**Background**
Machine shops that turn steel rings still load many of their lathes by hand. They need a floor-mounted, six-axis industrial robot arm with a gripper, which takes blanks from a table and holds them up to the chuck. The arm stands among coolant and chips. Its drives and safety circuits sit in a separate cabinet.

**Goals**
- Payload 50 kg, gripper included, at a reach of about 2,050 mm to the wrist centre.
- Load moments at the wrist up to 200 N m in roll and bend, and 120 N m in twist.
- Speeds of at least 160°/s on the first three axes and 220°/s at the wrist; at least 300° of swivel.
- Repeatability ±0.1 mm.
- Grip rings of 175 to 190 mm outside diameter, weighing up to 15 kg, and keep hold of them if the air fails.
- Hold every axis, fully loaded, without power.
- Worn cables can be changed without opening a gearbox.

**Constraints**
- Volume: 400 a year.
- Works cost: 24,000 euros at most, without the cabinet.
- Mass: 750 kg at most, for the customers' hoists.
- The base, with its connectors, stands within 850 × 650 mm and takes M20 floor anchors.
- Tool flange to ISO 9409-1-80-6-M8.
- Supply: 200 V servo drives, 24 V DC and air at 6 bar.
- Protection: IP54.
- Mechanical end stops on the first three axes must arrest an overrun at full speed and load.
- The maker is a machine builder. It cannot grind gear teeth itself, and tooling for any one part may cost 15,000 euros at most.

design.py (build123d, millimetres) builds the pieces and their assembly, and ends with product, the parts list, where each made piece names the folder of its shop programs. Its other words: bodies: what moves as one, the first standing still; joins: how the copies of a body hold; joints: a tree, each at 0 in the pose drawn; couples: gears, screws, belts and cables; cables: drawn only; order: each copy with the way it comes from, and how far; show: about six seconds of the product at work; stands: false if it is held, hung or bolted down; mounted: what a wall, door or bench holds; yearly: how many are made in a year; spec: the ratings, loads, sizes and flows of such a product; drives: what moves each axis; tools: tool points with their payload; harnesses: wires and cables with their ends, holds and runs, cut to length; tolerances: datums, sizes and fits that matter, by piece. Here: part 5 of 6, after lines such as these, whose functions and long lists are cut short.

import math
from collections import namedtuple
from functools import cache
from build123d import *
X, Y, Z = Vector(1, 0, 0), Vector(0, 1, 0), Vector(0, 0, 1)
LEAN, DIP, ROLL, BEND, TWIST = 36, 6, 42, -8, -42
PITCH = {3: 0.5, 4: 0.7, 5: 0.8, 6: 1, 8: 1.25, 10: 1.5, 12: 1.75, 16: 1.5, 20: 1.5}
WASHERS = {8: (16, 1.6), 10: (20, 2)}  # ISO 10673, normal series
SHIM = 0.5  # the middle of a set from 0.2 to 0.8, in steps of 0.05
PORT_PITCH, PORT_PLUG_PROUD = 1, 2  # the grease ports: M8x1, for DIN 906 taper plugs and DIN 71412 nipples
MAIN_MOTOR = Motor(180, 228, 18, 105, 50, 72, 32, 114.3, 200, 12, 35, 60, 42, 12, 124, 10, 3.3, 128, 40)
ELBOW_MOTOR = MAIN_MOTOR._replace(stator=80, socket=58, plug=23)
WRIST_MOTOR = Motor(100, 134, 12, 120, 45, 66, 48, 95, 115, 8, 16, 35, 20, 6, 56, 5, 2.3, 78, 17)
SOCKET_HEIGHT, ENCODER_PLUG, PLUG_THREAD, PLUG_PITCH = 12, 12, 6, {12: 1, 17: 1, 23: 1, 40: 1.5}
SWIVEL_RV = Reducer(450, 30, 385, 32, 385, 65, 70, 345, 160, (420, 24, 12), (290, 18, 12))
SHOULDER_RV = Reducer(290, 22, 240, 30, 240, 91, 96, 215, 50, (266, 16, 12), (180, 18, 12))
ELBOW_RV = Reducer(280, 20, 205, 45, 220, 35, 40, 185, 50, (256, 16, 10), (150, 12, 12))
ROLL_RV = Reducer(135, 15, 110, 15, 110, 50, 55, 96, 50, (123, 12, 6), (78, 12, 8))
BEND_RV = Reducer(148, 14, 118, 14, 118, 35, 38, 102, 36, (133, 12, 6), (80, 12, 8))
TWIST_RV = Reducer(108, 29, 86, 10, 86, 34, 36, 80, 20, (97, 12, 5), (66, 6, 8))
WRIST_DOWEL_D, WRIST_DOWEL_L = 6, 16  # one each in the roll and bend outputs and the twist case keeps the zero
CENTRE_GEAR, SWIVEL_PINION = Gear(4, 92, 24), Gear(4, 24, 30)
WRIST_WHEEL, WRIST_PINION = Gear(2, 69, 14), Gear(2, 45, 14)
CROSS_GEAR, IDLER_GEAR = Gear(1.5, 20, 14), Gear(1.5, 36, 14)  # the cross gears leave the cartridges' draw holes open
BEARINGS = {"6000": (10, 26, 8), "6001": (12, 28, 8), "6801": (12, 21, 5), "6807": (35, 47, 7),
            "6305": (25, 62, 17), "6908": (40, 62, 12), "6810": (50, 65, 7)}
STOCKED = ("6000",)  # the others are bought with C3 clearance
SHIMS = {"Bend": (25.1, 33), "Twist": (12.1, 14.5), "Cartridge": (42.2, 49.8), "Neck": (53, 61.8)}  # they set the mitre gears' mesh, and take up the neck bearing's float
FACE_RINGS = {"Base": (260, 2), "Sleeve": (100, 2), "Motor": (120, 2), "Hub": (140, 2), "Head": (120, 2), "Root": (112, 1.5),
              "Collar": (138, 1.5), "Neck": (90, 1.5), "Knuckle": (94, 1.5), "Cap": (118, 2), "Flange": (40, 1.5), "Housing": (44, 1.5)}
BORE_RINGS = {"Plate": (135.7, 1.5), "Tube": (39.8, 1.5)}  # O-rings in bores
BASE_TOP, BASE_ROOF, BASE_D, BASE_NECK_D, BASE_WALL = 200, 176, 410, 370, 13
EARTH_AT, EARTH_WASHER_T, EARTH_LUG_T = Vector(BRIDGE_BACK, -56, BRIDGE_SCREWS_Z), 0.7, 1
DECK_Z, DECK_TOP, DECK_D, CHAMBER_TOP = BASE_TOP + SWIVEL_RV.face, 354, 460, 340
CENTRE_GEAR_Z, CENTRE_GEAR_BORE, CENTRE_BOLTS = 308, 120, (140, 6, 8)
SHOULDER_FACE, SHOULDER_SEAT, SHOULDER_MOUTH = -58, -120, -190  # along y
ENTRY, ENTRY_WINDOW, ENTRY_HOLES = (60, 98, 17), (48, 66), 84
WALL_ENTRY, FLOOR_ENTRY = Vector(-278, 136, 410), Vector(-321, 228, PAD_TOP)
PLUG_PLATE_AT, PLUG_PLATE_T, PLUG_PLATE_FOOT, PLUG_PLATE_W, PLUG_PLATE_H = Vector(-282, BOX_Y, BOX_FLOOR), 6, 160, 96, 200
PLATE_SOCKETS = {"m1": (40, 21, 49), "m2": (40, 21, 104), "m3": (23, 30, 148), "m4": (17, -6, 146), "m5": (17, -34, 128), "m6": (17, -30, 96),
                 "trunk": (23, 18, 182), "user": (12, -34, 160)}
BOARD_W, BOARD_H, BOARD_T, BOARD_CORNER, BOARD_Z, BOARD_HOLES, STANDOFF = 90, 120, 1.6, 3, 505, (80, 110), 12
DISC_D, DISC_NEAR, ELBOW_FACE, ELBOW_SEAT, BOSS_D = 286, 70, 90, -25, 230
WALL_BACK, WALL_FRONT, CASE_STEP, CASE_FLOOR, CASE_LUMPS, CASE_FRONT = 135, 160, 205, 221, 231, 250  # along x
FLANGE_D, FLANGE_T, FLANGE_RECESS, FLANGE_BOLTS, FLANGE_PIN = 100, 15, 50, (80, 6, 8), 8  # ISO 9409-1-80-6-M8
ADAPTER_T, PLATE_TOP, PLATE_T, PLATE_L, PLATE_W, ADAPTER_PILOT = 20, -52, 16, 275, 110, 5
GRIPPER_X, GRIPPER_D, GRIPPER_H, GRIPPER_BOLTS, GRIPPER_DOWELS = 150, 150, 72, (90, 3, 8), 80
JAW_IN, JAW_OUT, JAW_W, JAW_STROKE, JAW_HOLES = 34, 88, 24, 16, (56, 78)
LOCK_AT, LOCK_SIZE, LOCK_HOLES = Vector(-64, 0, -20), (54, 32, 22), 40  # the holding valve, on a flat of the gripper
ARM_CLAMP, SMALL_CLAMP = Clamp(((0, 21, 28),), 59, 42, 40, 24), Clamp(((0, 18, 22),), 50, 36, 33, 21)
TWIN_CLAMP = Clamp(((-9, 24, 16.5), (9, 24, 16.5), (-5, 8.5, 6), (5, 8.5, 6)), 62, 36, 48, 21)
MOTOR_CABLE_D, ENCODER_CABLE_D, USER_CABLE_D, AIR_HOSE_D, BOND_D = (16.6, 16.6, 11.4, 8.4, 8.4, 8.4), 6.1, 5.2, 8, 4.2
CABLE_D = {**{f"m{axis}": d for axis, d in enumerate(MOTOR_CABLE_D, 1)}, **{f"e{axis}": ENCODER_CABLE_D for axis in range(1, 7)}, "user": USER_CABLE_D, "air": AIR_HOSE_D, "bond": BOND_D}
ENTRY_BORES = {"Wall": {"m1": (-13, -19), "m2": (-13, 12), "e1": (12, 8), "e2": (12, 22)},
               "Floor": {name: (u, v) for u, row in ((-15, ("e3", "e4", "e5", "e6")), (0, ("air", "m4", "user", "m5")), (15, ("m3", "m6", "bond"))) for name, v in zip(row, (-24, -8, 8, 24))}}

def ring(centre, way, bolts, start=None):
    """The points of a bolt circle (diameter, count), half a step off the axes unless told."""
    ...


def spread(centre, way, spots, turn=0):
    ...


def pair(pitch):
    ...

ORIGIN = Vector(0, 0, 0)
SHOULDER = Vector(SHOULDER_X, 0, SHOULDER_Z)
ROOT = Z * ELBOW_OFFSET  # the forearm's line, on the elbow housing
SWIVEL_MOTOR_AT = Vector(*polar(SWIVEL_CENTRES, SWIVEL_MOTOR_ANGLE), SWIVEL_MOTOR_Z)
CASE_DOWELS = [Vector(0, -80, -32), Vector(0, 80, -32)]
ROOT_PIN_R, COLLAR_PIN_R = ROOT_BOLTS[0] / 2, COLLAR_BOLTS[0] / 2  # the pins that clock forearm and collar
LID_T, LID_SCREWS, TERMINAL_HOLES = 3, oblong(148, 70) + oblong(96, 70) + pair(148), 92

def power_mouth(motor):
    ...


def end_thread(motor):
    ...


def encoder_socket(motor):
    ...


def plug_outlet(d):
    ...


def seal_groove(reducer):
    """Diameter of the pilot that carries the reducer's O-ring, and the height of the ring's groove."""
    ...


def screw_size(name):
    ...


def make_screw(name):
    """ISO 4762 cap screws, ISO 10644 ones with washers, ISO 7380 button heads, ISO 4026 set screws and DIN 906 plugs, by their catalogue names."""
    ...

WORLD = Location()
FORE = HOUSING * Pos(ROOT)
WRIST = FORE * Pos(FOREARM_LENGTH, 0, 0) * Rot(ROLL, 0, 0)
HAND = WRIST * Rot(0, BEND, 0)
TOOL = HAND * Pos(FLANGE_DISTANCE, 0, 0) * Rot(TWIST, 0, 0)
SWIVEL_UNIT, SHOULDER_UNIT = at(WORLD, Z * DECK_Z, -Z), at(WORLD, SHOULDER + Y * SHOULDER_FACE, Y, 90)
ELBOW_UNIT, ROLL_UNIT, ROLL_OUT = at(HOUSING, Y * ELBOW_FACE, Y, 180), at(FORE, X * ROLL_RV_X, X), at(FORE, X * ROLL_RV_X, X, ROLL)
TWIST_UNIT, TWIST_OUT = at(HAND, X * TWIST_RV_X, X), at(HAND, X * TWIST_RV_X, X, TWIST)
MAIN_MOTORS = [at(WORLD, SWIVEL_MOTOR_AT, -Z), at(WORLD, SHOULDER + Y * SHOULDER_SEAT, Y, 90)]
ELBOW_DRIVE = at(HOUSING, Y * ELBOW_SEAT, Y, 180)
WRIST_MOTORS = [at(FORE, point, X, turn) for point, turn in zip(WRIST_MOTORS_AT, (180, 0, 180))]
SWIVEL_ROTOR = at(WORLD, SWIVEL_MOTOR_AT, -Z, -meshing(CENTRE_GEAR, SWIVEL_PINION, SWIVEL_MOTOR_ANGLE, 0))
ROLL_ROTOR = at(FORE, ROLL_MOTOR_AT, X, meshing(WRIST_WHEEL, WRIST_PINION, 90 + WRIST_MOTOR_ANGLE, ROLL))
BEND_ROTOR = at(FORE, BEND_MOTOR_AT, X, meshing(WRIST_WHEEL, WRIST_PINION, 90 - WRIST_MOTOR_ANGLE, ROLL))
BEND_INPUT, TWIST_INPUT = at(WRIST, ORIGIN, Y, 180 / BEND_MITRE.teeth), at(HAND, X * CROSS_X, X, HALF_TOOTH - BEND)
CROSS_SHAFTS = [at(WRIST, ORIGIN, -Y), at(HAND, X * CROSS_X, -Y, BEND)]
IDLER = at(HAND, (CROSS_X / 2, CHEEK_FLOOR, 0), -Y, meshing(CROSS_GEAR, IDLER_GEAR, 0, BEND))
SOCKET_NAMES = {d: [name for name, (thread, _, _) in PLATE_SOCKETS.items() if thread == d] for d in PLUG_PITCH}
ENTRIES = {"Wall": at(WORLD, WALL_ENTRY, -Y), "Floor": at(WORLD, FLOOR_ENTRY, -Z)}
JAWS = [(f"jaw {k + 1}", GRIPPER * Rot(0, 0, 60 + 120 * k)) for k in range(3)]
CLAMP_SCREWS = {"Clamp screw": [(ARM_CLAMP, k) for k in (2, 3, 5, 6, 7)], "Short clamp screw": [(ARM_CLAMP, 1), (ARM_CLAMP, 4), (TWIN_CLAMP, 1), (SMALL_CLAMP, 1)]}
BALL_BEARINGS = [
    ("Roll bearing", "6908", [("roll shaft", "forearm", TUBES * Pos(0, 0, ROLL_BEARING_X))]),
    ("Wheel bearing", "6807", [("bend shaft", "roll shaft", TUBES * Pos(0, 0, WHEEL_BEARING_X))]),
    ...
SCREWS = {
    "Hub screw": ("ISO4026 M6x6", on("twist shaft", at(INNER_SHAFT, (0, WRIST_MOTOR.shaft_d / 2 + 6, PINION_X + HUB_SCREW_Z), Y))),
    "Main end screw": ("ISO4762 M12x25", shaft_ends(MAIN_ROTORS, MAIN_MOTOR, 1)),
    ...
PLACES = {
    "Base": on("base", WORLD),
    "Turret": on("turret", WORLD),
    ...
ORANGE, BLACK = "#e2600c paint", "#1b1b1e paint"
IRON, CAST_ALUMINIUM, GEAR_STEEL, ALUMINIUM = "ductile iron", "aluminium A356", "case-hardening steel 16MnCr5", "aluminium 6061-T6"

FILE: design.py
MADE = [
    ("cast iron", ORANGE, ["Base", "Turret housing"]),
    (IRON, ORANGE, ["Turret", "Lower arm"]),
    # The foundry delivers the aluminium castings solution-treated and aged to T6: 165 MPa at yield, 70 HB at least
    (CAST_ALUMINIUM, ORANGE, ["Elbow housing", "Gear case", "Forearm", "Collar", "Wrist body", "Tilting housing"]),
    (ALUMINIUM, ORANGE, ["Bend cap", "Side cover", "Junction box"]),
    (ALUMINIUM, "aluminium", ["Neck spacer", "Seal plate", "Gripper plate"]),
    (ALUMINIUM, "grey anodised aluminium", ["Cable sleeve"]),
    (ALUMINIUM, "#1b1b1e anodised aluminium", ["Saddle", "Core cap", "Arm cap"]),
    ("aluminium 6063-T6", "aluminium", ["Duct"]),
    (GEAR_STEEL, "steel", ["Centre gear", "Swivel pinion", "Roll pinion", "Bend pinion", "Roll wheel", "Bend wheel", "Cross shaft", "Idler"]),
    ("alloy steel 42CrMo4", "steel", ["Roll tube", "Bend tube", "Twist shaft", "Coupling", "Idler pin", "Cartridge"]),
    ("alloy steel 42CrMo4", "blackened steel", ["Finger", "Stop pin"]),
    ("steel C45", "blackened steel", ["Tool flange", "Stop block", "Swivel stop", "Guard post", "Adapter"]),
    ("steel DC01", BLACK, ["End cover", "Hood lid"]),
    ("structural steel S355", BLACK, ["Connector panel", "Cable guard", "Cable mast", "Cable stay", "Hanger"]),
    ("steel DC01", "blackened steel", ["Zero plate"]),
    ("steel DC01", ORANGE, ["Junction lid"]),
    ("structural steel S355", "zinc steel", ["Valve plate", "Duct rest", "Duct nut", "Plug plate", "Harness bracket"]),
    ("TPU", "#a07c1c plastic", ["Stop pad"]),
    ("rubber NBR", "black rubber", ["Cover gasket", "Lid gasket"]),
    ("foam", "black rubber", ["Panel gasket", "Hood gasket", "Deck gasket"]),
    ("FR4", "green plastic", ["Encoder board"]),
]
# Motors: sizes, what they are sold as, and the grams of stator, rotor, brake and encoder
MOTORS = {
    "Main motor": (MAIN_MOTOR, "AC servo motor 180 frame 200 V 5 kW, 24 N m rated, 32 N m continuous at stall, 75 N m peak, 0.8 N m/A, 4000 rpm, with shaft oil seal, 24 V brake 42 N m and absolute encoder", (12500, 6500, 4600, 400)),
    "Elbow motor": (ELBOW_MOTOR, "AC servo motor 180 frame 200 V 2.5 kW, 12 N m rated, 36 N m peak, 0.69 N m/A, 5000 rpm, with 24 V brake 16 N m and absolute encoder", (8200, 4200, 3200, 400)),
    "Wrist motor": (WRIST_MOTOR, "AC servo motor 100 frame 200 V 1.2 kW, 5.7 N m rated, 16 N m peak, 0.73 N m/A, 5000 rpm, with shaft oil seal, 24 V brake 9 N m and absolute encoder", (3700, 1800, 1200, 300)),
}
# Reducers: frame, ratio, rated N m, and the grams of case, carrier and input
REDUCERS = {
    "Swivel": (SWIVEL_RV, 34, 3100, (28000, 47000, 4500)),
    "Shoulder": (SHOULDER_RV, 131, 3700, (12500, 30000, 1500)),
    "Elbow": (ELBOW_RV, 151, 1600, (8500, 15000, 1400)),
    "Roll": (ROLL_RV, 59, 265, (1600, 2400, 700)),
    "Bend": (BEND_RV, 59, 265, (1700, 2400, 350)),
    "Twist": (TWIST_RV, 69, 140, (1000, 1600, 120)),
}
GRIPPER_UNIT = "three-jaw centric gripper with pneumatic cylinder, bore 125, 6 bar, 16 mm a jaw, grip-keeping type: 700 N a jaw without air"
# What shuts the grease chambers: name, pitch, grams
SEALING_PLUGS = {
    "Grease plug": ("hexagon socket taper plug DIN 906 M8x1, coated with thread sealant", PORT_PITCH, 2),
    "Plug screw": ("button head seal screw M8x8, ISO 7380, coated with thread sealant", PITCH[8], 6),
}


def bought(name, finish, material, grams, threads=()):
    return {"bought": name, "finish": finish, "material": material, "grams": grams, "threads": list(threads)}


def threaded(points, way, d, depth, male=False, pitch=None):
    return [{"male": male, "d": d, "pitch": pitch or PITCH[d], "from": list(Vector(p)), "to": list(Vector(p) + way * depth)} for p in points]


def plug_piece(name):
    (words, pitch, grams), (_, d, length) = SEALING_PLUGS[name], screw_size(SCREWS[name][0])
    return bought(words, "blackened steel", "steel", grams, threaded([ORIGIN], -Z, d, length, True, pitch))


def screw_piece(size):
    standard, d, length = screw_size(size)
    if standard != "ISO10644":
        return {"bought": size, "finish": "blackened steel"}
    return bought(f"cap screw M{d}x{length} with captive hardened washer, ISO 10644", "blackened steel", "steel", round(make_screw(size).volume * 0.0075),
                  threaded([ORIGIN], -Z, d, length - WASHERS[d][1], True))


def socket_part(motor):
    return "stator" if motor.socket < motor.stator else "brake"


def motor_threads(motor):
    return {socket_part(motor): threaded([power_mouth(motor)], -X, motor.plug, PLUG_THREAD + 1, True, PLUG_PITCH[motor.plug]),
            "encoder": threaded([encoder_socket(motor)], -X, ENCODER_PLUG, PLUG_THREAD + 1, True, 1),
            "rotor": threaded([Z * motor.shaft], -Z, motor.end_screw, end_thread(motor))}


def reducer_pieces(axis):
    reducer, ratio, torque, grams = REDUCERS[axis]
    name = f"cycloidal reducer with main bearings, {reducer.flange_d} mm, ratio {ratio}:1, rated {torque} N m"
    case = threaded(ring(ORIGIN, Z, reducer.case_bolts), Z, 10, reducer.flange) if axis == "Elbow" else []
    carrier = [] if axis in ("Roll", "Bend") else threaded(ring(Z * reducer.face, Z, reducer.out_bolts), -Z, reducer.out_bolts[2], 2 * reducer.out_bolts[2])
    shaft = threaded(ring(Z * (DECK_Z - CENTRE_GEAR_Z), Z, CENTRE_BOLTS), Z, 8, 18) if axis == "Swivel" else []
    return {f"{axis} reducer case": bought(name, ORANGE, "steel", grams[0], case),
            f"{axis} reducer carrier": bought(name, "steel", "steel", grams[1], carrier),
            f"{axis} reducer input": bought(name, "steel", "steel", grams[2], shaft),
            f"{axis} O-ring": {"bought": f"ORING {seal_groove(reducer)[0] - 3.2:g}x2", "material": "rubber NBR"}}


PIECES = {
    **{name: {"folder": name.lower().replace(" ", "_"), "material": material, "finish": finish} for material, finish, names in MADE for name in names},
    **{f"{motor} {part}": bought(name, "steel" if part == "rotor" else BLACK, "steel", mass, motor_threads(sizes).get(part, ()))
       for motor, (sizes, name, grams) in MOTORS.items() for part, mass in zip(("stator", "rotor", "brake", "encoder"), grams)},
    **{name: piece for axis in REDUCERS for name, piece in reducer_pieces(axis).items()},
    **{f"{name} {side} ring": {"bought": f"BEARING {number}" if number in STOCKED else "sealed ball bearing {} {}x{}x{}, C3".format(number, *BEARINGS[number]), "finish": "steel"}
       for name, number, _ in BALL_BEARINGS for side in ("inner", "outer")},
    **{name: screw_piece(size) | ({"finish": "zinc steel"} if name == "Cap plug screw" else {}) for name, (size, _) in SCREWS.items() if name not in SEALING_PLUGS},
    **{name: plug_piece(name) for name in SEALING_PLUGS},
    **{name: bought(f"angled M{d} plug, {contacts}", "black plastic", "zinc", grams, threaded([ORIGIN], -Z, d, PLUG_THREAD, pitch=PLUG_PITCH[d]))
       for name, d, contacts, grams in (("Main plug", MAIN_MOTOR.plug, "6 pins, 630 V 70 A", 380), ("Elbow plug", ELBOW_MOTOR.plug, "6 pins, 630 V 28 A", 130),
                                        ("Wrist plug", WRIST_MOTOR.plug, "6 pins, 630 V 14 A", 60), ("Encoder plug", ENCODER_PLUG, "8 pins, screened", 25))},
    "Bend mitre gear": bought("hardened and ground Zerol mitre gear, module 2, 26 teeth, bore finished to 25 P7, keyway 4", "steel", "steel", 170),
    "Twist mitre gear": bought("hardened and ground Zerol mitre gear, module 2, 18 teeth, bore finished to 12 P7, keyway 4", "steel", "steel", 60),
    "Key": bought("parallel key DIN 6885 A 4x4x10", "steel", "steel", 1),
    **{f"{name} shim": bought(f"shim ring {inside}x{outside}, chosen from a set", "steel", "steel", round((outside**2 - inside**2) * SHIM * 0.0062, 1))
       for name, (inside, outside) in SHIMS.items()},
    "Main end washer": bought("hardened shaft end washer 13.5x44x5", "blackened steel", "steel", 54),
    "Wrist end washer": bought("hardened shaft end washer 6.6x22x3", "blackened steel", "steel", 8),
    "Steady bush": bought("drawn cup needle roller bush HK1516-2RS 15x21x16, sealed and greased, 10000 rpm", "steel", "steel", 15),
    **{f"{name} O-ring": {"bought": f"ORING {inside}x{cord}", "material": "rubber NBR"} for name, (inside, cord) in (FACE_RINGS | BORE_RINGS).items()},
    "Cover O-ring": bought("O-ring of 122 bore and 1.5 cord, laid oval", "black rubber", "rubber NBR", 1),
    "Bore snap ring": bought("snap ring SB 47 for bores, a circlip without lugs", "blackened steel", "spring steel", 3.7) | {"flexible": True},
    "Hub snap ring": bought("snap ring SW 35 for shafts, a circlip without lugs", "blackened steel", "spring steel", 2.9) | {"flexible": True},
    "Sleeve seal": bought("radial shaft seal DIN 3760 100x120x12", "black rubber", "rubber NBR", 70),
    "Input seal": bought("radial shaft seal DIN 3760 50x72x8", "black rubber", "rubber FKM", 30),
    "Wrist seal": bought("radial shaft seal DIN 3760 50x65x7", "black rubber", "rubber NBR", 18),
    "Shear pin": bought("hardened dowel pin ISO 8734 16 m6 x 45", "steel", "steel", 70),
    "Dowel": {"bought": "ISO2338 8x16"},
    "Wrist dowel": {"bought": f"ISO2338 {WRIST_DOWEL_D}x{WRIST_DOWEL_L}"},
    "Diamond pin": bought("diamond locating pin 8x16, hardened and ground", "steel", "steel", 5),
    "Blanking plug": bought("blanking plug 24", "grey plastic", "LDPE", 3),
    "Arm clamp": bought("cable clamp DIN 3015-1 group 4, 28 mm", "black plastic", "PP", 42),
    "Twin clamp": bought("stacked cable clamp block, 2 x 16.5 and 2 x 6 mm", "black plastic", "PP", 42),
    "Small clamp": bought("cable clamp DIN 3015-1 group 3, 22 mm", "black plastic", "PP", 30),
    "Earth washer": bought("serrated lock washer DIN 6798 A 6.4", "zinc steel", "steel", 0.35),  # bites through the paint under the earth lug
    "Clamp nut": {"bought": "ISO7040 M6"},
    **{f"{name} cable entry": bought(f"split cable entry frame with gasket and {len(bores)} slit grommets, IP65, with strain relief", "black plastic", "PA6-GF30", 105)
       for name, bores in ENTRY_BORES.items()},
    "Standoff": bought("hexagon spacer M3 x 12, tapped through", "brass", "brass", 2, threaded([ORIGIN], Z, 3, STANDOFF)),
    "Power inlet": bought("heavy-duty bulkhead socket size 24 B, 400 V, with gasket, leading PE contact and six crimp modules: 8 pins of 70 A, 4 of 40 A, 12 of 10 A", "grey paint", "aluminium", 420),
    **{name: bought(f"M23 panel socket, {pins} pins, M20x1.5", "nickel", "brass", 70, threaded([ORIGIN], -Z, 20, 12, True)) for name, pins in (("Signal socket", 17), ("Brake socket", 12))},
    **{name: bought(f"M12 panel socket, {code}-coded, 4 pins, M16x1.5, with leads", "nickel", "brass", 22, threaded([ORIGIN], -Z, 16, 12, True))
       for name, code in (("User socket", "A"), ("Valve socket", "B"))},
    "Air bulkhead": bought("push-in bulkhead fitting for 8 mm hose, M16x1.5", "nickel", "brass", 30, threaded([ORIGIN], -Z, 16, 12, True)),
    "Signal lock nut": bought("lock nut M20x1.5", "nickel", "brass", 9, threaded([ORIGIN], Z, 20, 6)),
    "Lock nut": bought("lock nut M16x1.5", "nickel", "brass", 7, threaded([ORIGIN], Z, 16, 6)),
    **{f"M{d} socket": bought(f"M{d} socket for rear mounting, with crimp insert", "nickel", "zinc", grams, threaded([ORIGIN], Z, d, PLUG_PLATE_T + 8, True, PLUG_PITCH[d]))
       for d, grams in ((12, 15), (17, 35), (23, 70), (40, 260))},
    **{f"M{d} socket nut": bought(f"lock nut M{d}x{PLUG_PITCH[d]}", "nickel", "brass", grams, threaded([ORIGIN], Z, d, 6, pitch=PLUG_PITCH[d]))
       for d, grams in ((12, 8), (17, 11), (23, 15), (40, 28))},
    "Terminal strip": bought("spring terminal strip, 4 poles, with flanges", "grey plastic", "PA6", 30, threaded(pair(TERMINAL_HOLES), -Z, 5, 10)),
    "Valve": bought("5/2 double solenoid valve 24 V 2 W on its sub-base, with pressure switch and push-in fittings", "aluminium", "aluminium", 360),
    "Regulator": bought("pressure regulator 1 to 8 bar, with push-in fittings", "black plastic", "aluminium", 140),
    "Hose coupler": bought("twin elbow manifold with push-in fittings for 6 mm hose", "aluminium", "aluminium", 130),
    "Holding valve": bought("double pilot-operated check valve, flanged, with push-in fittings for 6 mm hose", "aluminium", "aluminium", 110),
    "Gripper body": bought(GRIPPER_UNIT, "#b4ad8c paint", "aluminium", 4700,
                           threaded(ring(ORIGIN, Z, GRIPPER_BOLTS, 0), -Z, 8, 16) + threaded(spread(LOCK_AT, X, pair(LOCK_HOLES)), X, 5, 10)),
    "Gripper jaw": bought(GRIPPER_UNIT, "steel", "steel", 280, threaded([(x, 0, -GRIPPER_H - 2) for x in JAW_HOLES], Z, 8, 14)),
}

BODIES = {}
for piece_name, rows in PLACES.items():
    for number, (body_name, _) in enumerate(rows, 1):
        BODIES.setdefault(body_name, []).append(f"{piece_name}-{number}")


def point(frame, *place):
    return [round(v, 3) for v in (frame * Pos(Vector(*place))).position]


def heading(frame, way):
    return [round(v, 6) for v in (frame * Pos(Vector(way).normalized())).position - frame.position]


def copies(name, *numbers):
    return [f"{name}-{k}" for k in numbers or range(1, len(PLACES[name]) + 1)]


def hinge(name, fixed, moving, frame, way=Z, limits=None, drawn=0):
    joint = {"name": name, "type": "hinge", "on": fixed, "moves": moving, "at": point(frame), "axis": heading(frame, way)}
    return joint | ({"range": [limit - drawn for limit in limits]} if limits else {})


JOINTS = [
    hinge("swivel", "base", "turret", SWIVEL_UNIT, -Z, (-165, 165)),
    hinge("shoulder", "turret", "lower arm", SHOULDER_UNIT, Z, (-80, 135), -LEAN),
    hinge("elbow", "lower arm", "forearm", ELBOW_UNIT, Z, (-125, 66), LEAN + DIP),
    hinge("roll", "forearm", "wrist", ROLL_UNIT, Z, (-360, 360), ROLL),
    hinge("bend", "wrist", "hand", WRIST, Y, (-125, 125), BEND),
    hinge("twist", "hand", "tool", TWIST_UNIT, Z, (-450, 450), TWIST),
    hinge("centre gear", "turret", "centre gear", SWIVEL_UNIT, -Z),
    hinge("swivel rotor", "turret", "swivel rotor", SWIVEL_ROTOR, -Z),
    hinge("shoulder rotor", "turret", "shoulder rotor", MAIN_MOTORS[1]),
    hinge("elbow rotor", "forearm", "elbow rotor", ELBOW_DRIVE),
    hinge("roll shaft", "forearm", "roll shaft", ROLL_UNIT),
    hinge("roll rotor", "forearm", "roll rotor", ROLL_ROTOR),
    hinge("bend input", "hand", "bend input", BEND_INPUT),
    hinge("bend shaft", "wrist", "bend shaft", WRIST, X),
    hinge("bend rotor", "forearm", "bend rotor", BEND_ROTOR),
    hinge("twist input", "hand", "twist input", TWIST_UNIT),
    hinge("second cross shaft", "hand", "second cross shaft", CROSS_SHAFTS[1]),
    hinge("idler", "hand", "idler", IDLER),
    hinge("first cross shaft", "wrist", "first cross shaft", CROSS_SHAFTS[0]),
    hinge("twist shaft", "forearm", "twist shaft", WRIST_MOTORS[2]),
    *[{"name": body, "type": "slide", "on": "tool", "moves": body, "at": point(frame, JAW_IN, 0, 10 - GRIPPER_H), "axis": heading(frame, X), "range": [-JAW_STROKE, 0]} for body, frame in JAWS],
]


def reduced(follower, axis, sign):
    return {"follows": follower, "drive": axis.lower(), "ratio": sign * REDUCERS[axis][1], "between": [f"{axis} reducer input-1", f"{axis} reducer carrier-1"], "unit": True}


def geared(follower, driver, ratio, *between):
    return {"follows": follower, "drive": driver, "ratio": ratio, "between": between}


WRIST_STAGE = WRIST_WHEEL.teeth / WRIST_PINION.teeth

# The nested shafts make the wrist a differential: the controller also turns the bend motor with roll, and the twist motor with
# roll and bend. Each couple gives its own axis's share only, and "with" in the twist drive names bend only
COUPLES = [
    reduced("centre gear", "Swivel", 1),
    geared("swivel rotor", "centre gear", -CENTRE_GEAR.teeth / SWIVEL_PINION.teeth, "Swivel pinion-1", "Centre gear-1"),
    reduced("shoulder rotor", "Shoulder", 1),
    reduced("elbow rotor", "Elbow", -1),
    reduced("roll shaft", "Roll", -1),
    geared("roll rotor", "roll shaft", -WRIST_STAGE, "Roll pinion-1", "Roll wheel-1"),
    reduced("bend input", "Bend", 1),
    geared("bend shaft", "bend input", 1 + 1 / REDUCERS["Bend"][1], "Bend mitre gear-1", "Bend mitre gear-2"),
    geared("bend rotor", "bend shaft", -WRIST_STAGE, "Bend pinion-1", "Bend wheel-1"),
    reduced("twist input", "Twist", -1),
    geared("second cross shaft", "twist input", -1, "Twist mitre gear-3", "Twist mitre gear-4"),
    geared("idler", "second cross shaft", -CROSS_GEAR.teeth / IDLER_GEAR.teeth, "Idler-1", "Cross shaft-2"),
    geared("first cross shaft", "idler", -IDLER_GEAR.teeth / CROSS_GEAR.teeth, "Cross shaft-1", "Idler-1"),
    geared("twist shaft", "first cross shaft", 1, "Twist mitre gear-1", "Twist mitre gear-2"),
]


def drive(joint, motor, number, rated, peak, speed):
    return {"joint": joint, "by": [f"{motor} stator-{number}", f"{motor} rotor-{number}"], "rated": rated, "peak": peak, "speed": speed, "brake": True}


# Rated torques hold at the motors' rated speed. At a standstill the 5 kW motor gives 32 N m without end at 40 A: 3,500 at the shoulder.
DRIVES = [
    drive("swivel", "Main motor", 1, 2500, 6000, 180),
    drive("shoulder", "Main motor", 2, 2650, 7000, 180),
    drive("elbow", "Elbow motor", 1, 1500, 3900, 180),
    drive("roll", "Wrist motor", 1, 265, 660, 255),
    drive("bend", "Wrist motor", 2, 265, 660, 255) | {"with": "roll"},
    drive("twist", "Wrist motor", 3, 140, 330, 370) | {"with": "bend"},
    # One piston and its wedge move the three jaws together; a drive for each
    *[{"joint": body, "by": ["Gripper body-1", f"Gripper jaw-{k}"], "rated": 2000, "peak": 2000, "speed": 40} for k, (body, _) in enumerate(JAWS, 1)],
]

PRESSED = [
    ("Roll wheel-1", "Roll tube-1"), ("Cartridge-1", "Wrist body-1"), ("Cartridge-2", "Tilting housing-1"), ("Idler pin-1", "Tilting housing-1"),
    *zip(copies("Bend mitre gear"), ("Bend tube-1", "Bend reducer input-1")),
    *zip(copies("Twist mitre gear"), ("Twist shaft-1", "Cross shaft-1", "Cross shaft-2", "Twist reducer input-1")),
    ("Roll bearing inner ring-1", "Roll tube-1"), ("Neck bearing inner ring-1", "Bend tube-1"),
    ("Wheel bearing inner ring-1", "Bend wheel-1"), ("Wheel bearing outer ring-1", "Roll wheel-1"),
    ("Nose bearing inner ring-1", "Twist shaft-1"), ("Steady bush-1", "Bend tube-1"),
    *zip(copies("Cross bearing inner ring"), copies("Cross shaft", 1, 1, 2, 2)),
    ("Swivel pinion-1", "Main motor rotor-1"), ("Shoulder reducer input-1", "Main motor rotor-2"), ("Elbow reducer input-1", "Elbow motor rotor-1"),
    *zip(("Roll pinion-1", "Bend pinion-1", "Coupling-1"), copies("Wrist motor rotor")),
    ("Idler bearing inner ring-1", "Idler pin-1"), ("Idler bearing outer ring-1", "Idler-1"),
    ("Cheek bearing inner ring-1", "Cartridge-1"),
    ("Sleeve seal-1", "Turret-1"), *zip(copies("Input seal"), ("Turret-1", "Elbow housing-1", "Seal plate-1")), ("Wrist seal-1", "Tilting housing-1"),
    *zip(copies("Blanking plug"), copies("Lower arm", 1, 1)), *zip(copies("Shear pin"), ("Base-1", *copies("Lower arm", 1, 1))),
    *zip(copies("Dowel"), ("Elbow housing-1", *copies("Gripper plate", 1, 1, 1))), *zip(copies("Wrist dowel"), ("Wrist body-1", "Wrist body-1", "Tilting housing-1")),
    *zip(copies("Diamond pin"), ("Elbow housing-1", "Tool flange-1", "Gear case-1", "Forearm-1", "Gripper plate-1")),
]
# Apart from the idler's, the wrist's small bearings are pressed on one ring only; the outer ones slide in with retaining compound
GLUED = [("Nose bearing outer ring-1", "Bend tube-1"), *zip(copies("Cross bearing outer ring"), copies("Cartridge", 1, 1, 2, 2)),
         ("Cheek bearing outer ring-1", "Tilting housing-1"), *zip(copies("Stop pad"), copies("Swivel stop", 1, 1) + copies("Stop block", 1, 1, 2, 2)),
         ("Deck gasket-1", "Turret-1")]
# The gear case and the wrist motors are bedded on liquid gasket, which is no piece here
JOINS = [*[[*both, "press"] for both in PRESSED], *[[*both, "glue"] for both in GLUED]]


def seat_band(centre, d):
    return {"at": list(centre), "d": d, "size": "H8"}


def dowel_bands(*centres):
    return [{"at": list(centre), "d": 8, "size": "H7", "position": 0.035} for centre in centres]


TOLERANCES = {
    "Base": {"features": [seat_band(Z * (BASE_TOP + 2), SWIVEL_RV.carrier_d)]},
    "Turret": {"features": [seat_band(Z * (DECK_Z + 3), SWIVEL_RV.spigot_d), seat_band(SHOULDER + Y * (SHOULDER_FACE - 3), SHOULDER_RV.spigot_d),
                            seat_band(SWIVEL_MOTOR_AT - Z * 3, MAIN_MOTOR.pilot) | {"position": 0.1}]},
    "Elbow housing": {"features": [seat_band(Y * (ELBOW_FACE - 3), ELBOW_RV.spigot_d), *dowel_bands(*[ROOT + X * (WALL_FRONT - 4) + p for p in CASE_DOWELS])]},
    "Gear case": {"features": dowel_bands(*[X * (WALL_FRONT + 4) + p for p in CASE_DOWELS], (CASE_FRONT - 4, ROOT_PIN_R, 0))},
    "Tool flange": {"features": dowel_bands((0, FLANGE_BOLTS[0] / 2, FLANGE_T - 4))},
    "Adapter": {"features": dowel_bands((0, FLANGE_BOLTS[0] / 2, ADAPTER_PILOT + 4))},
}


# ---------------------------------------------------------------- Order of assembly
def place_of(copy):
    name, _, number = copy.rpartition("-")
    return PLACES[name][int(number) - 1][1]


def start(*names):
    return {"put": list(names)}


def put(names, way=Z, travel=60, frame=None):
    """The copies come from a direction of the first one's own frame, unless another frame is named."""
    names = [names] if isinstance(names, str) else names
    return {"put": names, "from": heading(frame or place_of(names[0]), way), "travel": travel}


def screw_in(name, *numbers, clear=5):
    """One step for each direction that these screws have."""
    ways = {}
    for copy in copies(name, *numbers):
        ways.setdefault(tuple(round(v, 3) for v in heading(place_of(copy), Z)), []).append(copy)
    return [put(names, Z, int(SCREWS[name][0].rpartition("x")[2]) + clear) for names in ways.values()]


def bench(name, steps, frame, way, travel):
    """A group that is built aside, then brought in."""
    return [{"group": name, "steps": steps}, put("@" + name, way, travel, frame)]


def bearing(name, number=1):
    return [f"{name} bearing {side} ring-{number}" for side in ("inner", "outer")]


def motor_unit(name, number):
    return [f"{name} motor {part}-{number}" for part in ("stator", "rotor", "brake", "encoder")]


def reducer_unit(axis):
    parts = ("case", "carrier") if axis in ("Shoulder", "Elbow") else ("case", "carrier", "input")
    return [start(*[f"{axis} reducer {part}-1" for part in parts]), put(f"{axis} O-ring-1", Z if axis in ("Roll", "Bend") else -Z, 130)]


def led(names, frame, *moves):
    """The copies come round a corner; the moves lead outward from their place."""
    return {"put": names, "path": [[move.length * v for v in heading(frame, move)] for move in moves]}


def key_in_case(number):
    return led(copies("Key", number), place_of(f"Key-{number}"), X * 3, Z * -90)


def cross_unit(k):
    return bench(f"cross shaft {k}", [
        start(f"Cartridge-{k}"), put(bearing("Cross", 2 * k - 1), -Z), put(bearing("Cross", 2 * k)), put(f"Cross shaft-{k}"),
        put(f"Key-{3 + k}", X), put(f"Twist mitre gear-{1 + k}", -Z), put(f"Cartridge shim-{k}", -Z)], HAND, -Y, 100)


def stop_unit(k):
    block, fixing = ("Swivel stop-1", screw_in("Swivel stop screw")) if k == 1 else (f"Stop block-{k - 1}", screw_in("Stop screw", *range(4 * k - 7, 4 * k - 3)))
    return [put(f"Shear pin-{k}", Z, 30), put(block, Z, 30), *fixing, put(copies("Stop pad", 2 * k - 1, 2 * k), Z, 30)]


# No hub goes onto its motor under a press. A nut draws it on along a stud in the shaft's end thread, and the stud is taken out again.
def wrist_motor(k, nose):
    fixing = screw_in("Hub screw") if k == 3 else [put(f"Wrist end washer-{k}"), *screw_in("Wrist end screw", k, clear=50)]
    group, way_in = bench(f"wrist motor {k}", [start(*motor_unit("Wrist", k)), put(nose), *fixing], FORE, -X, 330)
    if k == 3:  # the lowest motor passes beside a stop lug
        way_in = led(way_in["put"], FORE, X * -20, Y * -27, X * -310)
    return [group, way_in, *screw_in("Wrist motor screw", *range(4 * k - 3, 4 * k + 1), clear=300)]


def main_motor(axis, motor, k):
    return bench(f"{axis.lower()} motor", [start(*motor), put(f"{axis} reducer input-1"), *screw_in("Main end screw", k, clear=90)], WORLD, -Y, 240)


def clamp_on(name, clamp, *numbers):  # the upper half goes on once the harness lies in the lower; one step
    steps = []
    for k in numbers:
        screw, row = next((screw, rows.index((clamp, k))) for screw, rows in CLAMP_SCREWS.items() if (clamp, k) in rows)
        steps += [put(f"{name}-{k}", Z, 20 if clamp == TWIN_CLAMP else 60), *screw_in(screw, 2 * row + 1, 2 * row + 2, clear=60 if clamp == ARM_CLAMP else 15)]
    return steps


def earth_point(k):
    return [put(f"Earth washer-{k}", Z, 150), *screw_in("Earth screw", k, clear=150)]


WRIST_STEPS = [
    start("Wrist body-1"), put("Wrist dowel-1"),
    *bench("nested shafts", [
        start("Bend tube-1"), put(bearing("Neck"), -Z), put(bearing("Nose"), -Z), put("Steady bush-1", -Z, 420), put("Twist shaft-1", -Z, 850),
        put(["Bend shim-1", "Twist shim-1"], -Z), put("Key-2", X), put("Key-3", X), put("Bend mitre gear-1", -Z), put("Twist mitre gear-1", -Z)], FORE, -X, 200),
    put("Neck shim-1", Z, 800), put("Neck spacer-1", -Z, 800), put("Neck O-ring-1", Z, 720), put("Knuckle O-ring-1"), *screw_in("Plug screw", 1, 2),
    put("Tilting housing-1", X, 150), put("Wrist dowel-2"), *cross_unit(1), put("Wrist seal-1"), put(bearing("Cheek"), -Z),
    *bench("bend reducer", [*reducer_unit("Bend"), put("Bend shim-2", -Z), key_in_case(7), put("Bend mitre gear-2", -Z)], HAND, Y, 80),
    *screw_in("Bend output screw"), put("Cap O-ring-1", -Z), put("Bend cap-1"), *screw_in("Bend case screw"),
    *cross_unit(2), put("Idler pin-1"), *bench("idler", [start("Idler-1"), put(bearing("Idler"))], HAND, -Y, 40),
    put("Cover O-ring-1"), put("Side cover-1"), *screw_in("Side cover screw"), *screw_in("Grease plug", *range(13, 18)), put("Wrist dowel-3"),
    *bench("twist reducer", [*reducer_unit("Twist"), put("Twist shim-2", -Z), put("Key-6", X), put("Twist mitre gear-4", -Z)], HAND, X, 60),
    *screw_in("Twist case screw"), put("Flange O-ring-1", -Z), put("Tool flange-1"), *screw_in("Flange screw"), *screw_in("Grease plug", 18),
    *bench("roll reducer", [*reducer_unit("Roll"), put("Collar-1", Z, 120), *screw_in("Roll case screw"), *screw_in("Grease plug", 11, 12)], FORE, -X, 720),
    *screw_in("Roll output screw"), put("Collar O-ring-1", Z, 650),
    *bench("seal plate", [start("Seal plate-1"), put("Input seal-3"), put("Plate O-ring-1", -Z)], FORE, -X, 650),
]
FOREARM_STEPS = [
    start("Gear case-1"), put(bearing("Roll")), put(["Root O-ring-1", "Diamond pin-3"]), put("Forearm-1"), *screw_in("Forearm screw"),
    put("Diamond pin-4"), *screw_in("Grease plug", 7, 8, 9, 10),
    *bench("roll tube", [start("Roll tube-1"), put("Tube O-ring-1")], FORE, X, 650), key_in_case(1),
    *bench("wheels", [start("Roll wheel-1"), put(bearing("Wheel"), -Z), put("Bore snap ring-1"), put("Bend wheel-1", -Z), put("Hub snap ring-1")], FORE, -X, 100),
]
ORDER = [
    *bench("swivel", [  # built upside down
        start("Turret-1"), put("Input seal-1", -Z, 120), put("Sleeve seal-1", Z, 100), put("Stop pin-1", -Z, 120), *screw_in("Stop pin screw"),
        *bench("swivel reducer", [*reducer_unit("Swivel"), put("Centre gear-1"), *screw_in("Centre gear screw")], WORLD, -Z, 120),
        *screw_in("Swivel case screw"),
        *bench("base", [start("Base-1"), put("Base O-ring-1"), *stop_unit(1), *screw_in("Plug screw", 5, 6, 7, 8), *screw_in("Grease plug", 4)], WORLD, -Z, 100),
        *screw_in("Swivel output screw"), put("Sleeve O-ring-1", Z, 200), put("Cable sleeve-1", -Z, 380), *screw_in("Sleeve screw")], WORLD, Z, 100),
    put("Deck gasket-1"),
    *bench("shoulder reducer", reducer_unit("Shoulder"), WORLD, Y, 120), *screw_in("Shoulder case screw"),
    *bench("lower arm", [start("Lower arm-1"), *stop_unit(2), *stop_unit(3), put(copies("Blanking plug")), *screw_in("Plug screw", 9, 10, 11, 12),
                         put(["Hub O-ring-1", "Head O-ring-1"], Z, 100), put(copies("Arm cap")), *screw_in("Cap screw", *range(4, 10))], WORLD, Y, 120),
    *screw_in("Shoulder output screw"),
    *bench("elbow", [start("Elbow housing-1"), put("Input seal-2", -Z), put(["Dowel-1", "Diamond pin-1"]), *screw_in("Grease plug", 5, 6), *screw_in("Plug screw", 13),
                     *bench("elbow reducer", reducer_unit("Elbow"), WORLD, Y, 130), *screw_in("Elbow case screw")], WORLD, -Y, 150),
    *screw_in("Elbow output screw"),
    *bench("forearm", FOREARM_STEPS, FORE, X, 60), led(copies("Gear case screw", 1, 2), FORE, X * 70, Y * -300),
    *screw_in("Gear case screw", *range(3, 9), clear=120),
    put("Motor O-ring-1", Z, 350), *screw_in("Grease plug", 1, 2, 3),
    *bench("swivel motor", [start(*motor_unit("Main", 1)), put("Swivel pinion-1"), put("Main end washer-1"), *screw_in("Main end screw", 1, clear=15)], WORLD, Z, 350),
    *screw_in("Main motor screw", 1, 2, 3, 4, clear=300),
    *main_motor("Shoulder", motor_unit("Main", 2), 2), *main_motor("Elbow", motor_unit("Elbow", 1), 3), *screw_in("Main motor screw", *range(5, 13)),
    # The wrist goes on as a unit before its motors, while the wheels turn freely and the splines can be seen to enter: bend, roll, and then the pin
    *bench("wrist", WRIST_STEPS, FORE, X, 650), *screw_in("Collar screw", 1, 2, 10, 11, 12), *screw_in("Collar screw", *range(5, 10)),
    *wrist_motor(3, "Coupling-1"), *wrist_motor(1, "Roll pinion-1"), *wrist_motor(2, "Bend pinion-1"),
    {"group": "turret housing", "steps": [start("Turret housing-1"), put("Housing O-ring-1"), put("Core cap-1"), *screw_in("Cap screw", 1, 2, 3),
                                          *screw_in("Cap plug screw"), *screw_in("Plug screw", 3, 4), *screw_in("Small plug screw")]},
    led(["@turret housing"], WORLD, Z * 3, Y * 450), *screw_in("Housing screw", clear=260),
    # The swivel's harness comes finished, with its panel and its bracket. Its sockets go up the sleeve one by one, are led on through the
    # open hood, and are set into the plug plate while that stands in the housing's mouth. The harness is then drawn back, and clamped.
    {"group": "plug plate", "steps": [start("Plug plate-1"), *[put(copies(f"M{d} socket{part}"), way) for d in PLUG_PITCH for part, way in (("", -Z), (" nut", Z))],
                                      put("Air bulkhead-2"), put("Lock nut-3"), *earth_point(2), *earth_point(3)]},
    led(["@plug plate"], WORLD, Z * 12, X * -320), *screw_in("Plug plate screw"),
    put("Panel gasket-1"), {"group": "harness bracket", "steps": [start("Harness bracket-1"), *clamp_on("Arm clamp", ARM_CLAMP, 7)]},
    led(["@harness bracket"], WORLD, X * -2, Z * -12, X * -200), *screw_in("Bracket screw", clear=150), *clamp_on("Arm clamp", ARM_CLAMP, 6), *earth_point(1),
    *bench("connector panel", [start("Connector panel-1"), put(["Power inlet-1", "Signal socket-1", "Brake socket-1", "Air bulkhead-1", "User socket-1"]),
                               put([*copies("Signal lock nut"), *copies("Lock nut", 1, 2)]), *screw_in("Inlet screw")], WORLD, -X, 60),
    *screw_in("Panel screw"), put("Hood gasket-1", Z, 20), put("Hood lid-1", Z, 20), *screw_in("Hood screw"),
    put("Wall cable entry-1"), put("Floor cable entry-1"), *screw_in("Entry screw"),
    put("Cable mast-1"), *screw_in("Mast screw"), put("Cable stay-1"), *screw_in("Stay screw"),
    *screw_in("Post stud"), put(copies("Guard post")), put("Cable guard-1"), *screw_in("Guard screw"),
    put("Saddle-1", Y), put("Saddle-2", Y), *screw_in("Saddle screw"),
    *bench("junction box", [start("Junction box-1"), put(["User socket-2", "Valve socket-1"]), put("Hanger-1"), *screw_in("Hanger screw", 1, 2)], FORE, -Y, 150),
    *screw_in("Hanger screw", 3, 4),
    *clamp_on("Arm clamp", ARM_CLAMP, 1, 2, 3, 4, 5), put(copies("Clamp nut"), Z, 15), *earth_point(4),
    *clamp_on("Twin clamp", TWIN_CLAMP, 1), *clamp_on("Small clamp", SMALL_CLAMP, 1),
    *[put(plug, Z, 12) for name in ("Main plug", "Elbow plug", "Wrist plug", "Encoder plug") for plug in copies(name)],
    *bench("duct", [start("Duct-1"), put("Duct nut-1", -X, 80), put("Duct nut-2", X, 110), put("Duct nut-3", X),
                    put("Valve plate-1"), *screw_in("Duct screw"), put("Duct rest-1", -X), *screw_in("Rest screw"),
                    put(["Valve-1", "Regulator-1"]), *screw_in("Valve screw"), put("Hose coupler-1", -Z), *screw_in("Coupler screw")], FORE, Z, 100),
    *screw_in("Valve plate screw"), *screw_in("Collar screw", 3, 4), put("Cover gasket-1", -Z), put("Lid gasket-1"),
    *bench("end cover", [start("End cover-1"), put(copies("Standoff"), -Z), *screw_in("Board screw", 1, 2, 3, 4),
                         put("Encoder board-1"), *screw_in("Board screw", 5, 6, 7, 8)], WORLD, -X, 60),
    *screw_in("Cover screw"),
    *bench("junction lid", [start("Junction lid-1"), put("Terminal strip-1", -Z), *screw_in("Lid screw", 1, 2)], FORE, -Y, 60),
    *screw_in("Lid screw", *range(3, 13)),
    put("Zero plate-1", Z, 20), put("Zero plate-2", Z, 20), *screw_in("Zero plate screw"),
    put("Diamond pin-2"), put("Adapter-1"), *screw_in("Adapter screw"),
    *bench("gripper plate", [start("Gripper plate-1"), put(copies("Dowel", 2, 3), -Z), put(["Dowel-4", "Diamond pin-5"])], TOOL, -Z, 60), *screw_in("Plate screw"),
    *bench("gripper", [start("Gripper body-1", *copies("Gripper jaw")), put("Holding valve-1"), *screw_in("Holding valve screw")], TOOL, -Z, 60), *screw_in("Gripper screw"),
    put(copies("Finger"), -Y), *screw_in("Finger screw"),
]


# ---------------------------------------------------------------- Wiring
# The cabinet holds the supplies, the six servo drivers, the brake outputs and the stop circuit, which cuts the drivers and drops
# the brakes. Its cables end at the connector panel:
#   200 V three-phase from drivers 1 to 6, power inlet: swivel 30 A, shoulder 40 A at its stall torque, elbow 17.4 A, each wrist motor 7.8 A.
#     These are the torques over the motors' constants, which make 190 V of back-EMF at the axes' top speeds.
#   24 V from brake outputs 1 to 6, brake socket: 1.2 A for each large brake, 0.6 A for each wrist brake
#   5 V 0.75 A and six RS-485 pairs to the drivers' encoder inputs, signal socket, by way of the encoder board
#   3.6 V from the cell on the encoder board, which keeps the encoders' turn counts
#   24 V 0.1 A from two user outputs to the gripper valve's coils, user socket, by way of the junction box
#   the pressure switch's contact to a user input, by the same way; it stops the robot under 4.5 bar
#   6 bar air, bulkhead, by way of the regulator, the valve and the holding valve to the gripper
# Single wires lie only inside the earthed castings, from the panel to the plug plate. From there on, each motor has a sheathed cable.
# The encoder cables' screens have a pin in each plug, are joined on the board, and are earthed at the drivers.
ENCODER_PINS = ["+5V", "GND", "SD{}_P", "SD{}_N", "VBAT", "GND", "SCREEN"]
TRUNK_PINS = ["+5V_IN", "+5V_IN", "GND", "GND", *[net.format(axis) for axis in range(1, 7) for net in ENCODER_PINS[2:4]], "SCREEN"]
USER_PINS = {"1": ("GRIP", "brown"), "2": ("PRESSURE", "white"), "3": ("0V", "blue"), "4": ("RELEASE", "black")}
CORE_COLOURS = "white brown green yellow grey pink blue red black violet grey-pink red-blue white-green brown-green white-yellow yellow-brown".split()  # DIN 47100
MOTOR_COPIES = [("Main", 1), ("Main", 2), ("Elbow", 1), ("Wrist", 1), ("Wrist", 2), ("Wrist", 3)]
# The standard 5 + PE insert runs 1, 2, earth, 4, 5, 6; the M40's lettered contacts are counted in the same order
MOTOR_PINS = [("U{}", "brown"), ("V{}", "black"), ("PE", "green-yellow"), ("BRAKE{}+", "red"), ("BRAKE{}-", "blue"), ("W{}", "grey")]
# For each axis: amps of a phase and of the brake, mm2 in the swivel and in the motor's cable, and the inlet's module with its first pin
Feed = namedtuple("Feed", "amps brake_amps wire core module first")
FEEDS = [Feed(30, 1.2, 10, 10, "heavy", 1), Feed(40, 1.2, 16, 10, "heavy", 5), Feed(17.4, 1.2, 4, 4, "medium", 1), *[Feed(7.8, 0.6, 1.5, 1.5, "light", pin) for pin in (1, 5, 9)]]


def end_on(copy, by, place, out, leaves=None, **words):
    """An end of a harness, given in the frame of the copy that it is on."""
    frame = place_of(copy)
    return {"on": copy, "by": by, "at": point(frame, place), "out": heading(frame, out), **({"exit": heading(frame, leaves)} if leaves else {}), **words}


def plug_end(plug, d, pins, socket):
    return end_on(plug, f"M{d} {pins}", plug_outlet(d), X, drawn=plug, keyed="numbered sleeves") | {"on": socket}


def panel_end(copy, by, along=0, **words):
    return end_on(copy, by, (along, 0, -12), -Z, drawn=copy, **words) | {"on": "Connector panel-1"}


def plate_end(name, outer):
    """The swivel's wires end in the back of a socket on the plug plate, and an outer cable is plugged into its nose."""
    thread = PLATE_SOCKETS[name][0]
    socket, by = f"M{thread} socket-{SOCKET_NAMES[thread].index(name) + 1}", "M{} {}".format(thread, {"user": 4, "trunk": 17}.get(name, 6))
    if outer:
        return end_on(socket, by, Z * (PLUG_PLATE_T + 8), Z, keyed="numbered sleeves")
    return end_on(socket, by, Z * -thread, -Z, drawn=socket, keyed="numbered sleeves") | {"on": "Plug plate-1"}


def earth_end(number, way):
    washer = f"Earth washer-{number}"
    return end_on(washer, "ring M6", Z * EARTH_WASHER_T, way, row=heading(place_of(washer), Z)) | {"on": f"Earth screw-{number}"}


def held(copy, clamp, bore_number=0):
    frame, (across, height, _) = place_of(copy), clamp.bores[bore_number]
    return {"by": copy, "at": point(frame, across, 0, height), "along": heading(frame, Y)}


def entry_holds(entry):
    frame = ENTRIES[entry]
    return {f"{name} entry": {"by": f"{entry} cable entry-1", "at": point(frame, *ENTRY_BORES[entry][name], ENTRY[2] / 2), "along": heading(frame, Z)}
            for name in ENTRY_BORES[entry]}


def breakout(frame, place, way):
    return {"at": point(frame, place), "along": heading(frame, way)}


def run(first, length, frame, places, last, cover=None):
    via = [first, length, *[point(frame, place) for place in places], last]
    return {"via": via, "cover": cover} if cover else via


def screened(nets, amps):
    """The cores of a screened cable; its drain wire takes the last pin."""
    colours = [*CORE_COLOURS[:len(nets) - 1], "screen"]
    return [[net, str(pin), str(pin), colour, load] for pin, (net, colour, load) in enumerate(zip(nets, colours, [*amps, 0]), 1)]


def motor_cores(axis):
    """Net, pin, colour and amps, and whether it is the brake's."""
    feed = FEEDS[axis - 1]
    return [(net.format(axis), str(pin), colour, feed.brake_amps if "BRAKE" in net else feed.amps * (net != "PE"), "BRAKE" in net)
            for pin, (net, colour) in enumerate(MOTOR_PINS, 1)]


def swivel_wires(axis):
    feed = FEEDS[axis - 1]
    contacts = {False: iter(f"{feed.module}.{feed.first + k}" for k in range(4)), True: iter(f"brakes.{2 * axis - k}" for k in (1, 0))}
    return [[net, next(contacts[brake]), f"m{axis}.{pin}", f"{0.5 if brake else feed.wire} mm2 PTFE flex 600 V {colour}", amps] for net, pin, colour, amps, brake in motor_cores(axis)]


def motor_cable(axis):
    return {"kind": f"4x{FEEDS[axis - 1].core}+2x0.5 {'white' if axis < 3 else 'black'} PUR robot cable 600 V", "d": CABLE_D[f"m{axis}"], "from": f"p{axis}", "to": f"m{axis}",
            "cores": [[net, pin, pin, colour + " 0.5 mm2" * brake, amps] for net, pin, colour, amps, brake in motor_cores(axis)]}


def motor_ends(axis):
    (size, number), plug = MOTOR_COPIES[axis - 1], "{} plug-{}".format(*MOTOR_COPIES[axis - 1])
    motor = MOTORS[f"{size} motor"][0]
    return {f"p{axis}": plate_end(f"m{axis}", True), f"m{axis}": plug_end(plug, motor.plug, 6, f"{size} motor {socket_part(motor)}-{number}")}


def encoder_cable(axis):
    return {"kind": "6x0.25 screened twisted-pair robot cable", "d": ENCODER_CABLE_D, "from": f"b{axis}", "to": f"e{axis}",
            "cores": screened([net.format(axis) for net in ENCODER_PINS], [0.12] * 6)}


def encoder_ends(axis):
    return {f"b{axis}": {"board": "Encoder board-1", "ref": f"J{axis}", "keyed": "numbered sleeves"},
            f"e{axis}": plug_end(f"Encoder plug-{axis}", ENCODER_PLUG, 8, "{} motor encoder-{}".format(*MOTOR_COPIES[axis - 1]))}


# The swivel twists 345 mm of this harness by 480 degrees a metre each way. So it has no sleeve and no thick cable: the 16 mm2 wires
# bear 600, and the encoders' pairs, each in a thin screen of its own, 500. At each end the six screens are joined into one tail,
# which is listed with the first pair only
SWIVEL_HARNESS = {
    "name": "Swivel", "after": "Earth screw-1",
    "ends": {"heavy": panel_end("Power inlet-1", "heavy-duty 8", -15, amps=70), "medium": panel_end("Power inlet-1", "heavy-duty 4", 22, amps=40),
             "light": panel_end("Power inlet-1", "heavy-duty 12", 37, amps=10), "brakes": panel_end("Brake socket-1", "M23 12"),
             "signal": panel_end("Signal socket-1", "M23 17"), "outputs": panel_end("User socket-1", "M12 4"),
             **{f"frame {side}": end_on("Power inlet-1", "ferrule", (along, 0, -12), -Z) for side, along in (("A", -51), ("B", 51))},
             **{f"air {k}": end_on(f"Air bulkhead-{k}", "fitting", Z * -12, -Z, after=f"Lock nut-{k + 1}") for k in (1, 2)},
             "base earth": earth_end(1, Y), "turret earth": earth_end(2, -X), **{name: plate_end(name, False) for name in PLATE_SOCKETS}},
    "holds": {"hood": held("Arm clamp-6", ARM_CLAMP), "base": held("Arm clamp-7", ARM_CLAMP), "fan": breakout(WORLD, (-50, 160, 408), Y)},
    "runs": [
        *[run(name, 200, WORLD, [], "base") for name in ("heavy", "medium", "light", "brakes", "signal", "outputs", "air 1", "frame B")],  # slack, to draw the panel out
        run("frame A", 190, WORLD, [(-345, -70, 40), (-315, -75, 70)], "base earth"),
        run("base", 690, WORLD, [(-130, 0, 50), (-30, -5, 55), (10, -15, 170), (8, -18, 345), (-15, 15, 402)], "hood"),
        run("hood", 79, WORLD, [], "fan"),
        *[run("fan", length, WORLD, [], name, "ties") for name, length in zip([*PLATE_SOCKETS, "air 2", "turret earth"], (100, 125, 170, 150, 120, 90, 195, 155, 190, 110))]],
    "wires": [["PE", "frame A.1", "base earth.1", "16 mm2 flex green-yellow"], ["PE", "frame B.1", "turret earth.1", "16 mm2 PTFE flex 600 V green-yellow"],
              *[wire for axis in range(1, 7) for wire in swivel_wires(axis)],
              *[[net, f"outputs.{pin}", f"user.{pin}", f"0.34 mm2 PTFE flex 600 V {colour}", 0.1] for pin, (net, colour) in USER_PINS.items()],
              *[[net, f"signal.{pin}", f"trunk.{pin}", f"0.34 mm2 PTFE flex 600 V {'black' if net == 'GND' else 'red'}", 0.4] for pin, net in enumerate(TRUNK_PINS[:4], 1)]],
    "cables": [{"kind": "PU hose", "d": AIR_HOSE_D, "from": "air 1", "to": "air 2"},
               *[{"kind": "2x0.14 screened twisted-pair robot cable", "d": 4, "from": "signal", "to": "trunk",
                  "cores": [[TRUNK_PINS[pin - 1], str(pin), str(pin), colour, amps]
                            for pin, colour, amps in [(first, "white", 0.05), (first + 1, "brown", 0.05)] + [(17, "screen", 0)] * (first == 5)]}
                 for first in range(5, 17, 2)]]}
TRUNK_CABLE = {
    "name": "Trunk", "after": "Encoder plug-6", "ends": {"plate": plate_end("trunk", True), "board": {"board": "Encoder board-1", "ref": "J7"}},
    "runs": [run("plate", 209, WORLD, [(-240, 240, 572), (-290, 245, 550)], "board")],
    "cables": [{"kind": "16x0.14 screened twisted-pair cable", "d": 7, "from": "plate", "to": "board", "cores": screened(TRUNK_PINS, [0.4] * 4 + [0.05] * 12)}]}
TURRET_CABLES = {
    "name": "Turret", "after": "Encoder plug-6", "ends": motor_ends(1) | motor_ends(2) | encoder_ends(1) | encoder_ends(2),
    "holds": entry_holds("Wall") | {f"{name} rib": held("Twin clamp-1", TWIN_CLAMP, k) for k, name in enumerate(ENTRY_BORES["Wall"])},
    "runs": [*[run(end, length, WORLD, [], f"{name} entry") for end, name, length in zip(("p1", "p2", "b1", "b2"), ENTRY_BORES["Wall"], (163, 174, 190, 190))],
             run("m1 entry", 415, WORLD, [(-300, 30, 405), (-335, -45, 470), (-325, -85, 555)], "m1 rib"),
             run("m2 entry", 440, WORLD, [(-310, 30, 425), (-358, -45, 475), (-340, -85, 570)], "m2 rib"),
             *[run(f"{name} entry", 410, WORLD, [(-290, 35, 425), (-340, -30, 475), (-330, -70, 562)], f"{name} rib") for name in ("e1", "e2")],
             run("m1 rib", 290, WORLD, [(-170, -96, 595), (-110, -118, 640), (-55, -146, 625)], "m1"),
             run("m2 rib", 490, WORLD, [(-150, -110, 620), (-70, -200, 590), (-25, -245, 490), (40, -248, 448)], "m2"),
             run("e1 rib", 205, WORLD, [(-170, -90, 605), (-120, -140, 620)], "e1"),
             run("e2 rib", 530, WORLD, [(-150, -110, 640), (-60, -225, 610), (0, -280, 530), (70, -291, 502)], "e2")],
    "cables": [cable(axis) for axis in (1, 2) for cable in (motor_cable, encoder_cable)]}
ARM_AXES = range(3, 7)
ARM_HARNESS = {
    "name": "Arm", "after": "Encoder plug-6",
    "ends": {**{name: end for axis in ARM_AXES for name, end in (motor_ends(axis) | encoder_ends(axis)).items()},
             "user": plate_end("user", True), "box": end_on("User socket-2", "M12 4", Z * 14, Z, -Y, keyed="A-coded"),
             "air": end_on("Air bulkhead-2", "fitting", Z * 6, Z), "regulator": end_on("Regulator-1", "fitting", (0, -17, 22), -Y),
             "bond": earth_end(3, Y) | {"after": "Earth screw-3"}, "guard earth": earth_end(4, -Y)},
    "holds": {**{name: held(f"Arm clamp-{k}", ARM_CLAMP) for k, name in enumerate(("mast", "guard foot", "guard head", "stay", "saddle"), 1)},
              **entry_holds("Floor"), "apron": held("Small clamp-1", SMALL_CLAMP), "gather": breakout(WORLD, FLOOR_ENTRY + Vector(0, 30, -90), Y - Z)},
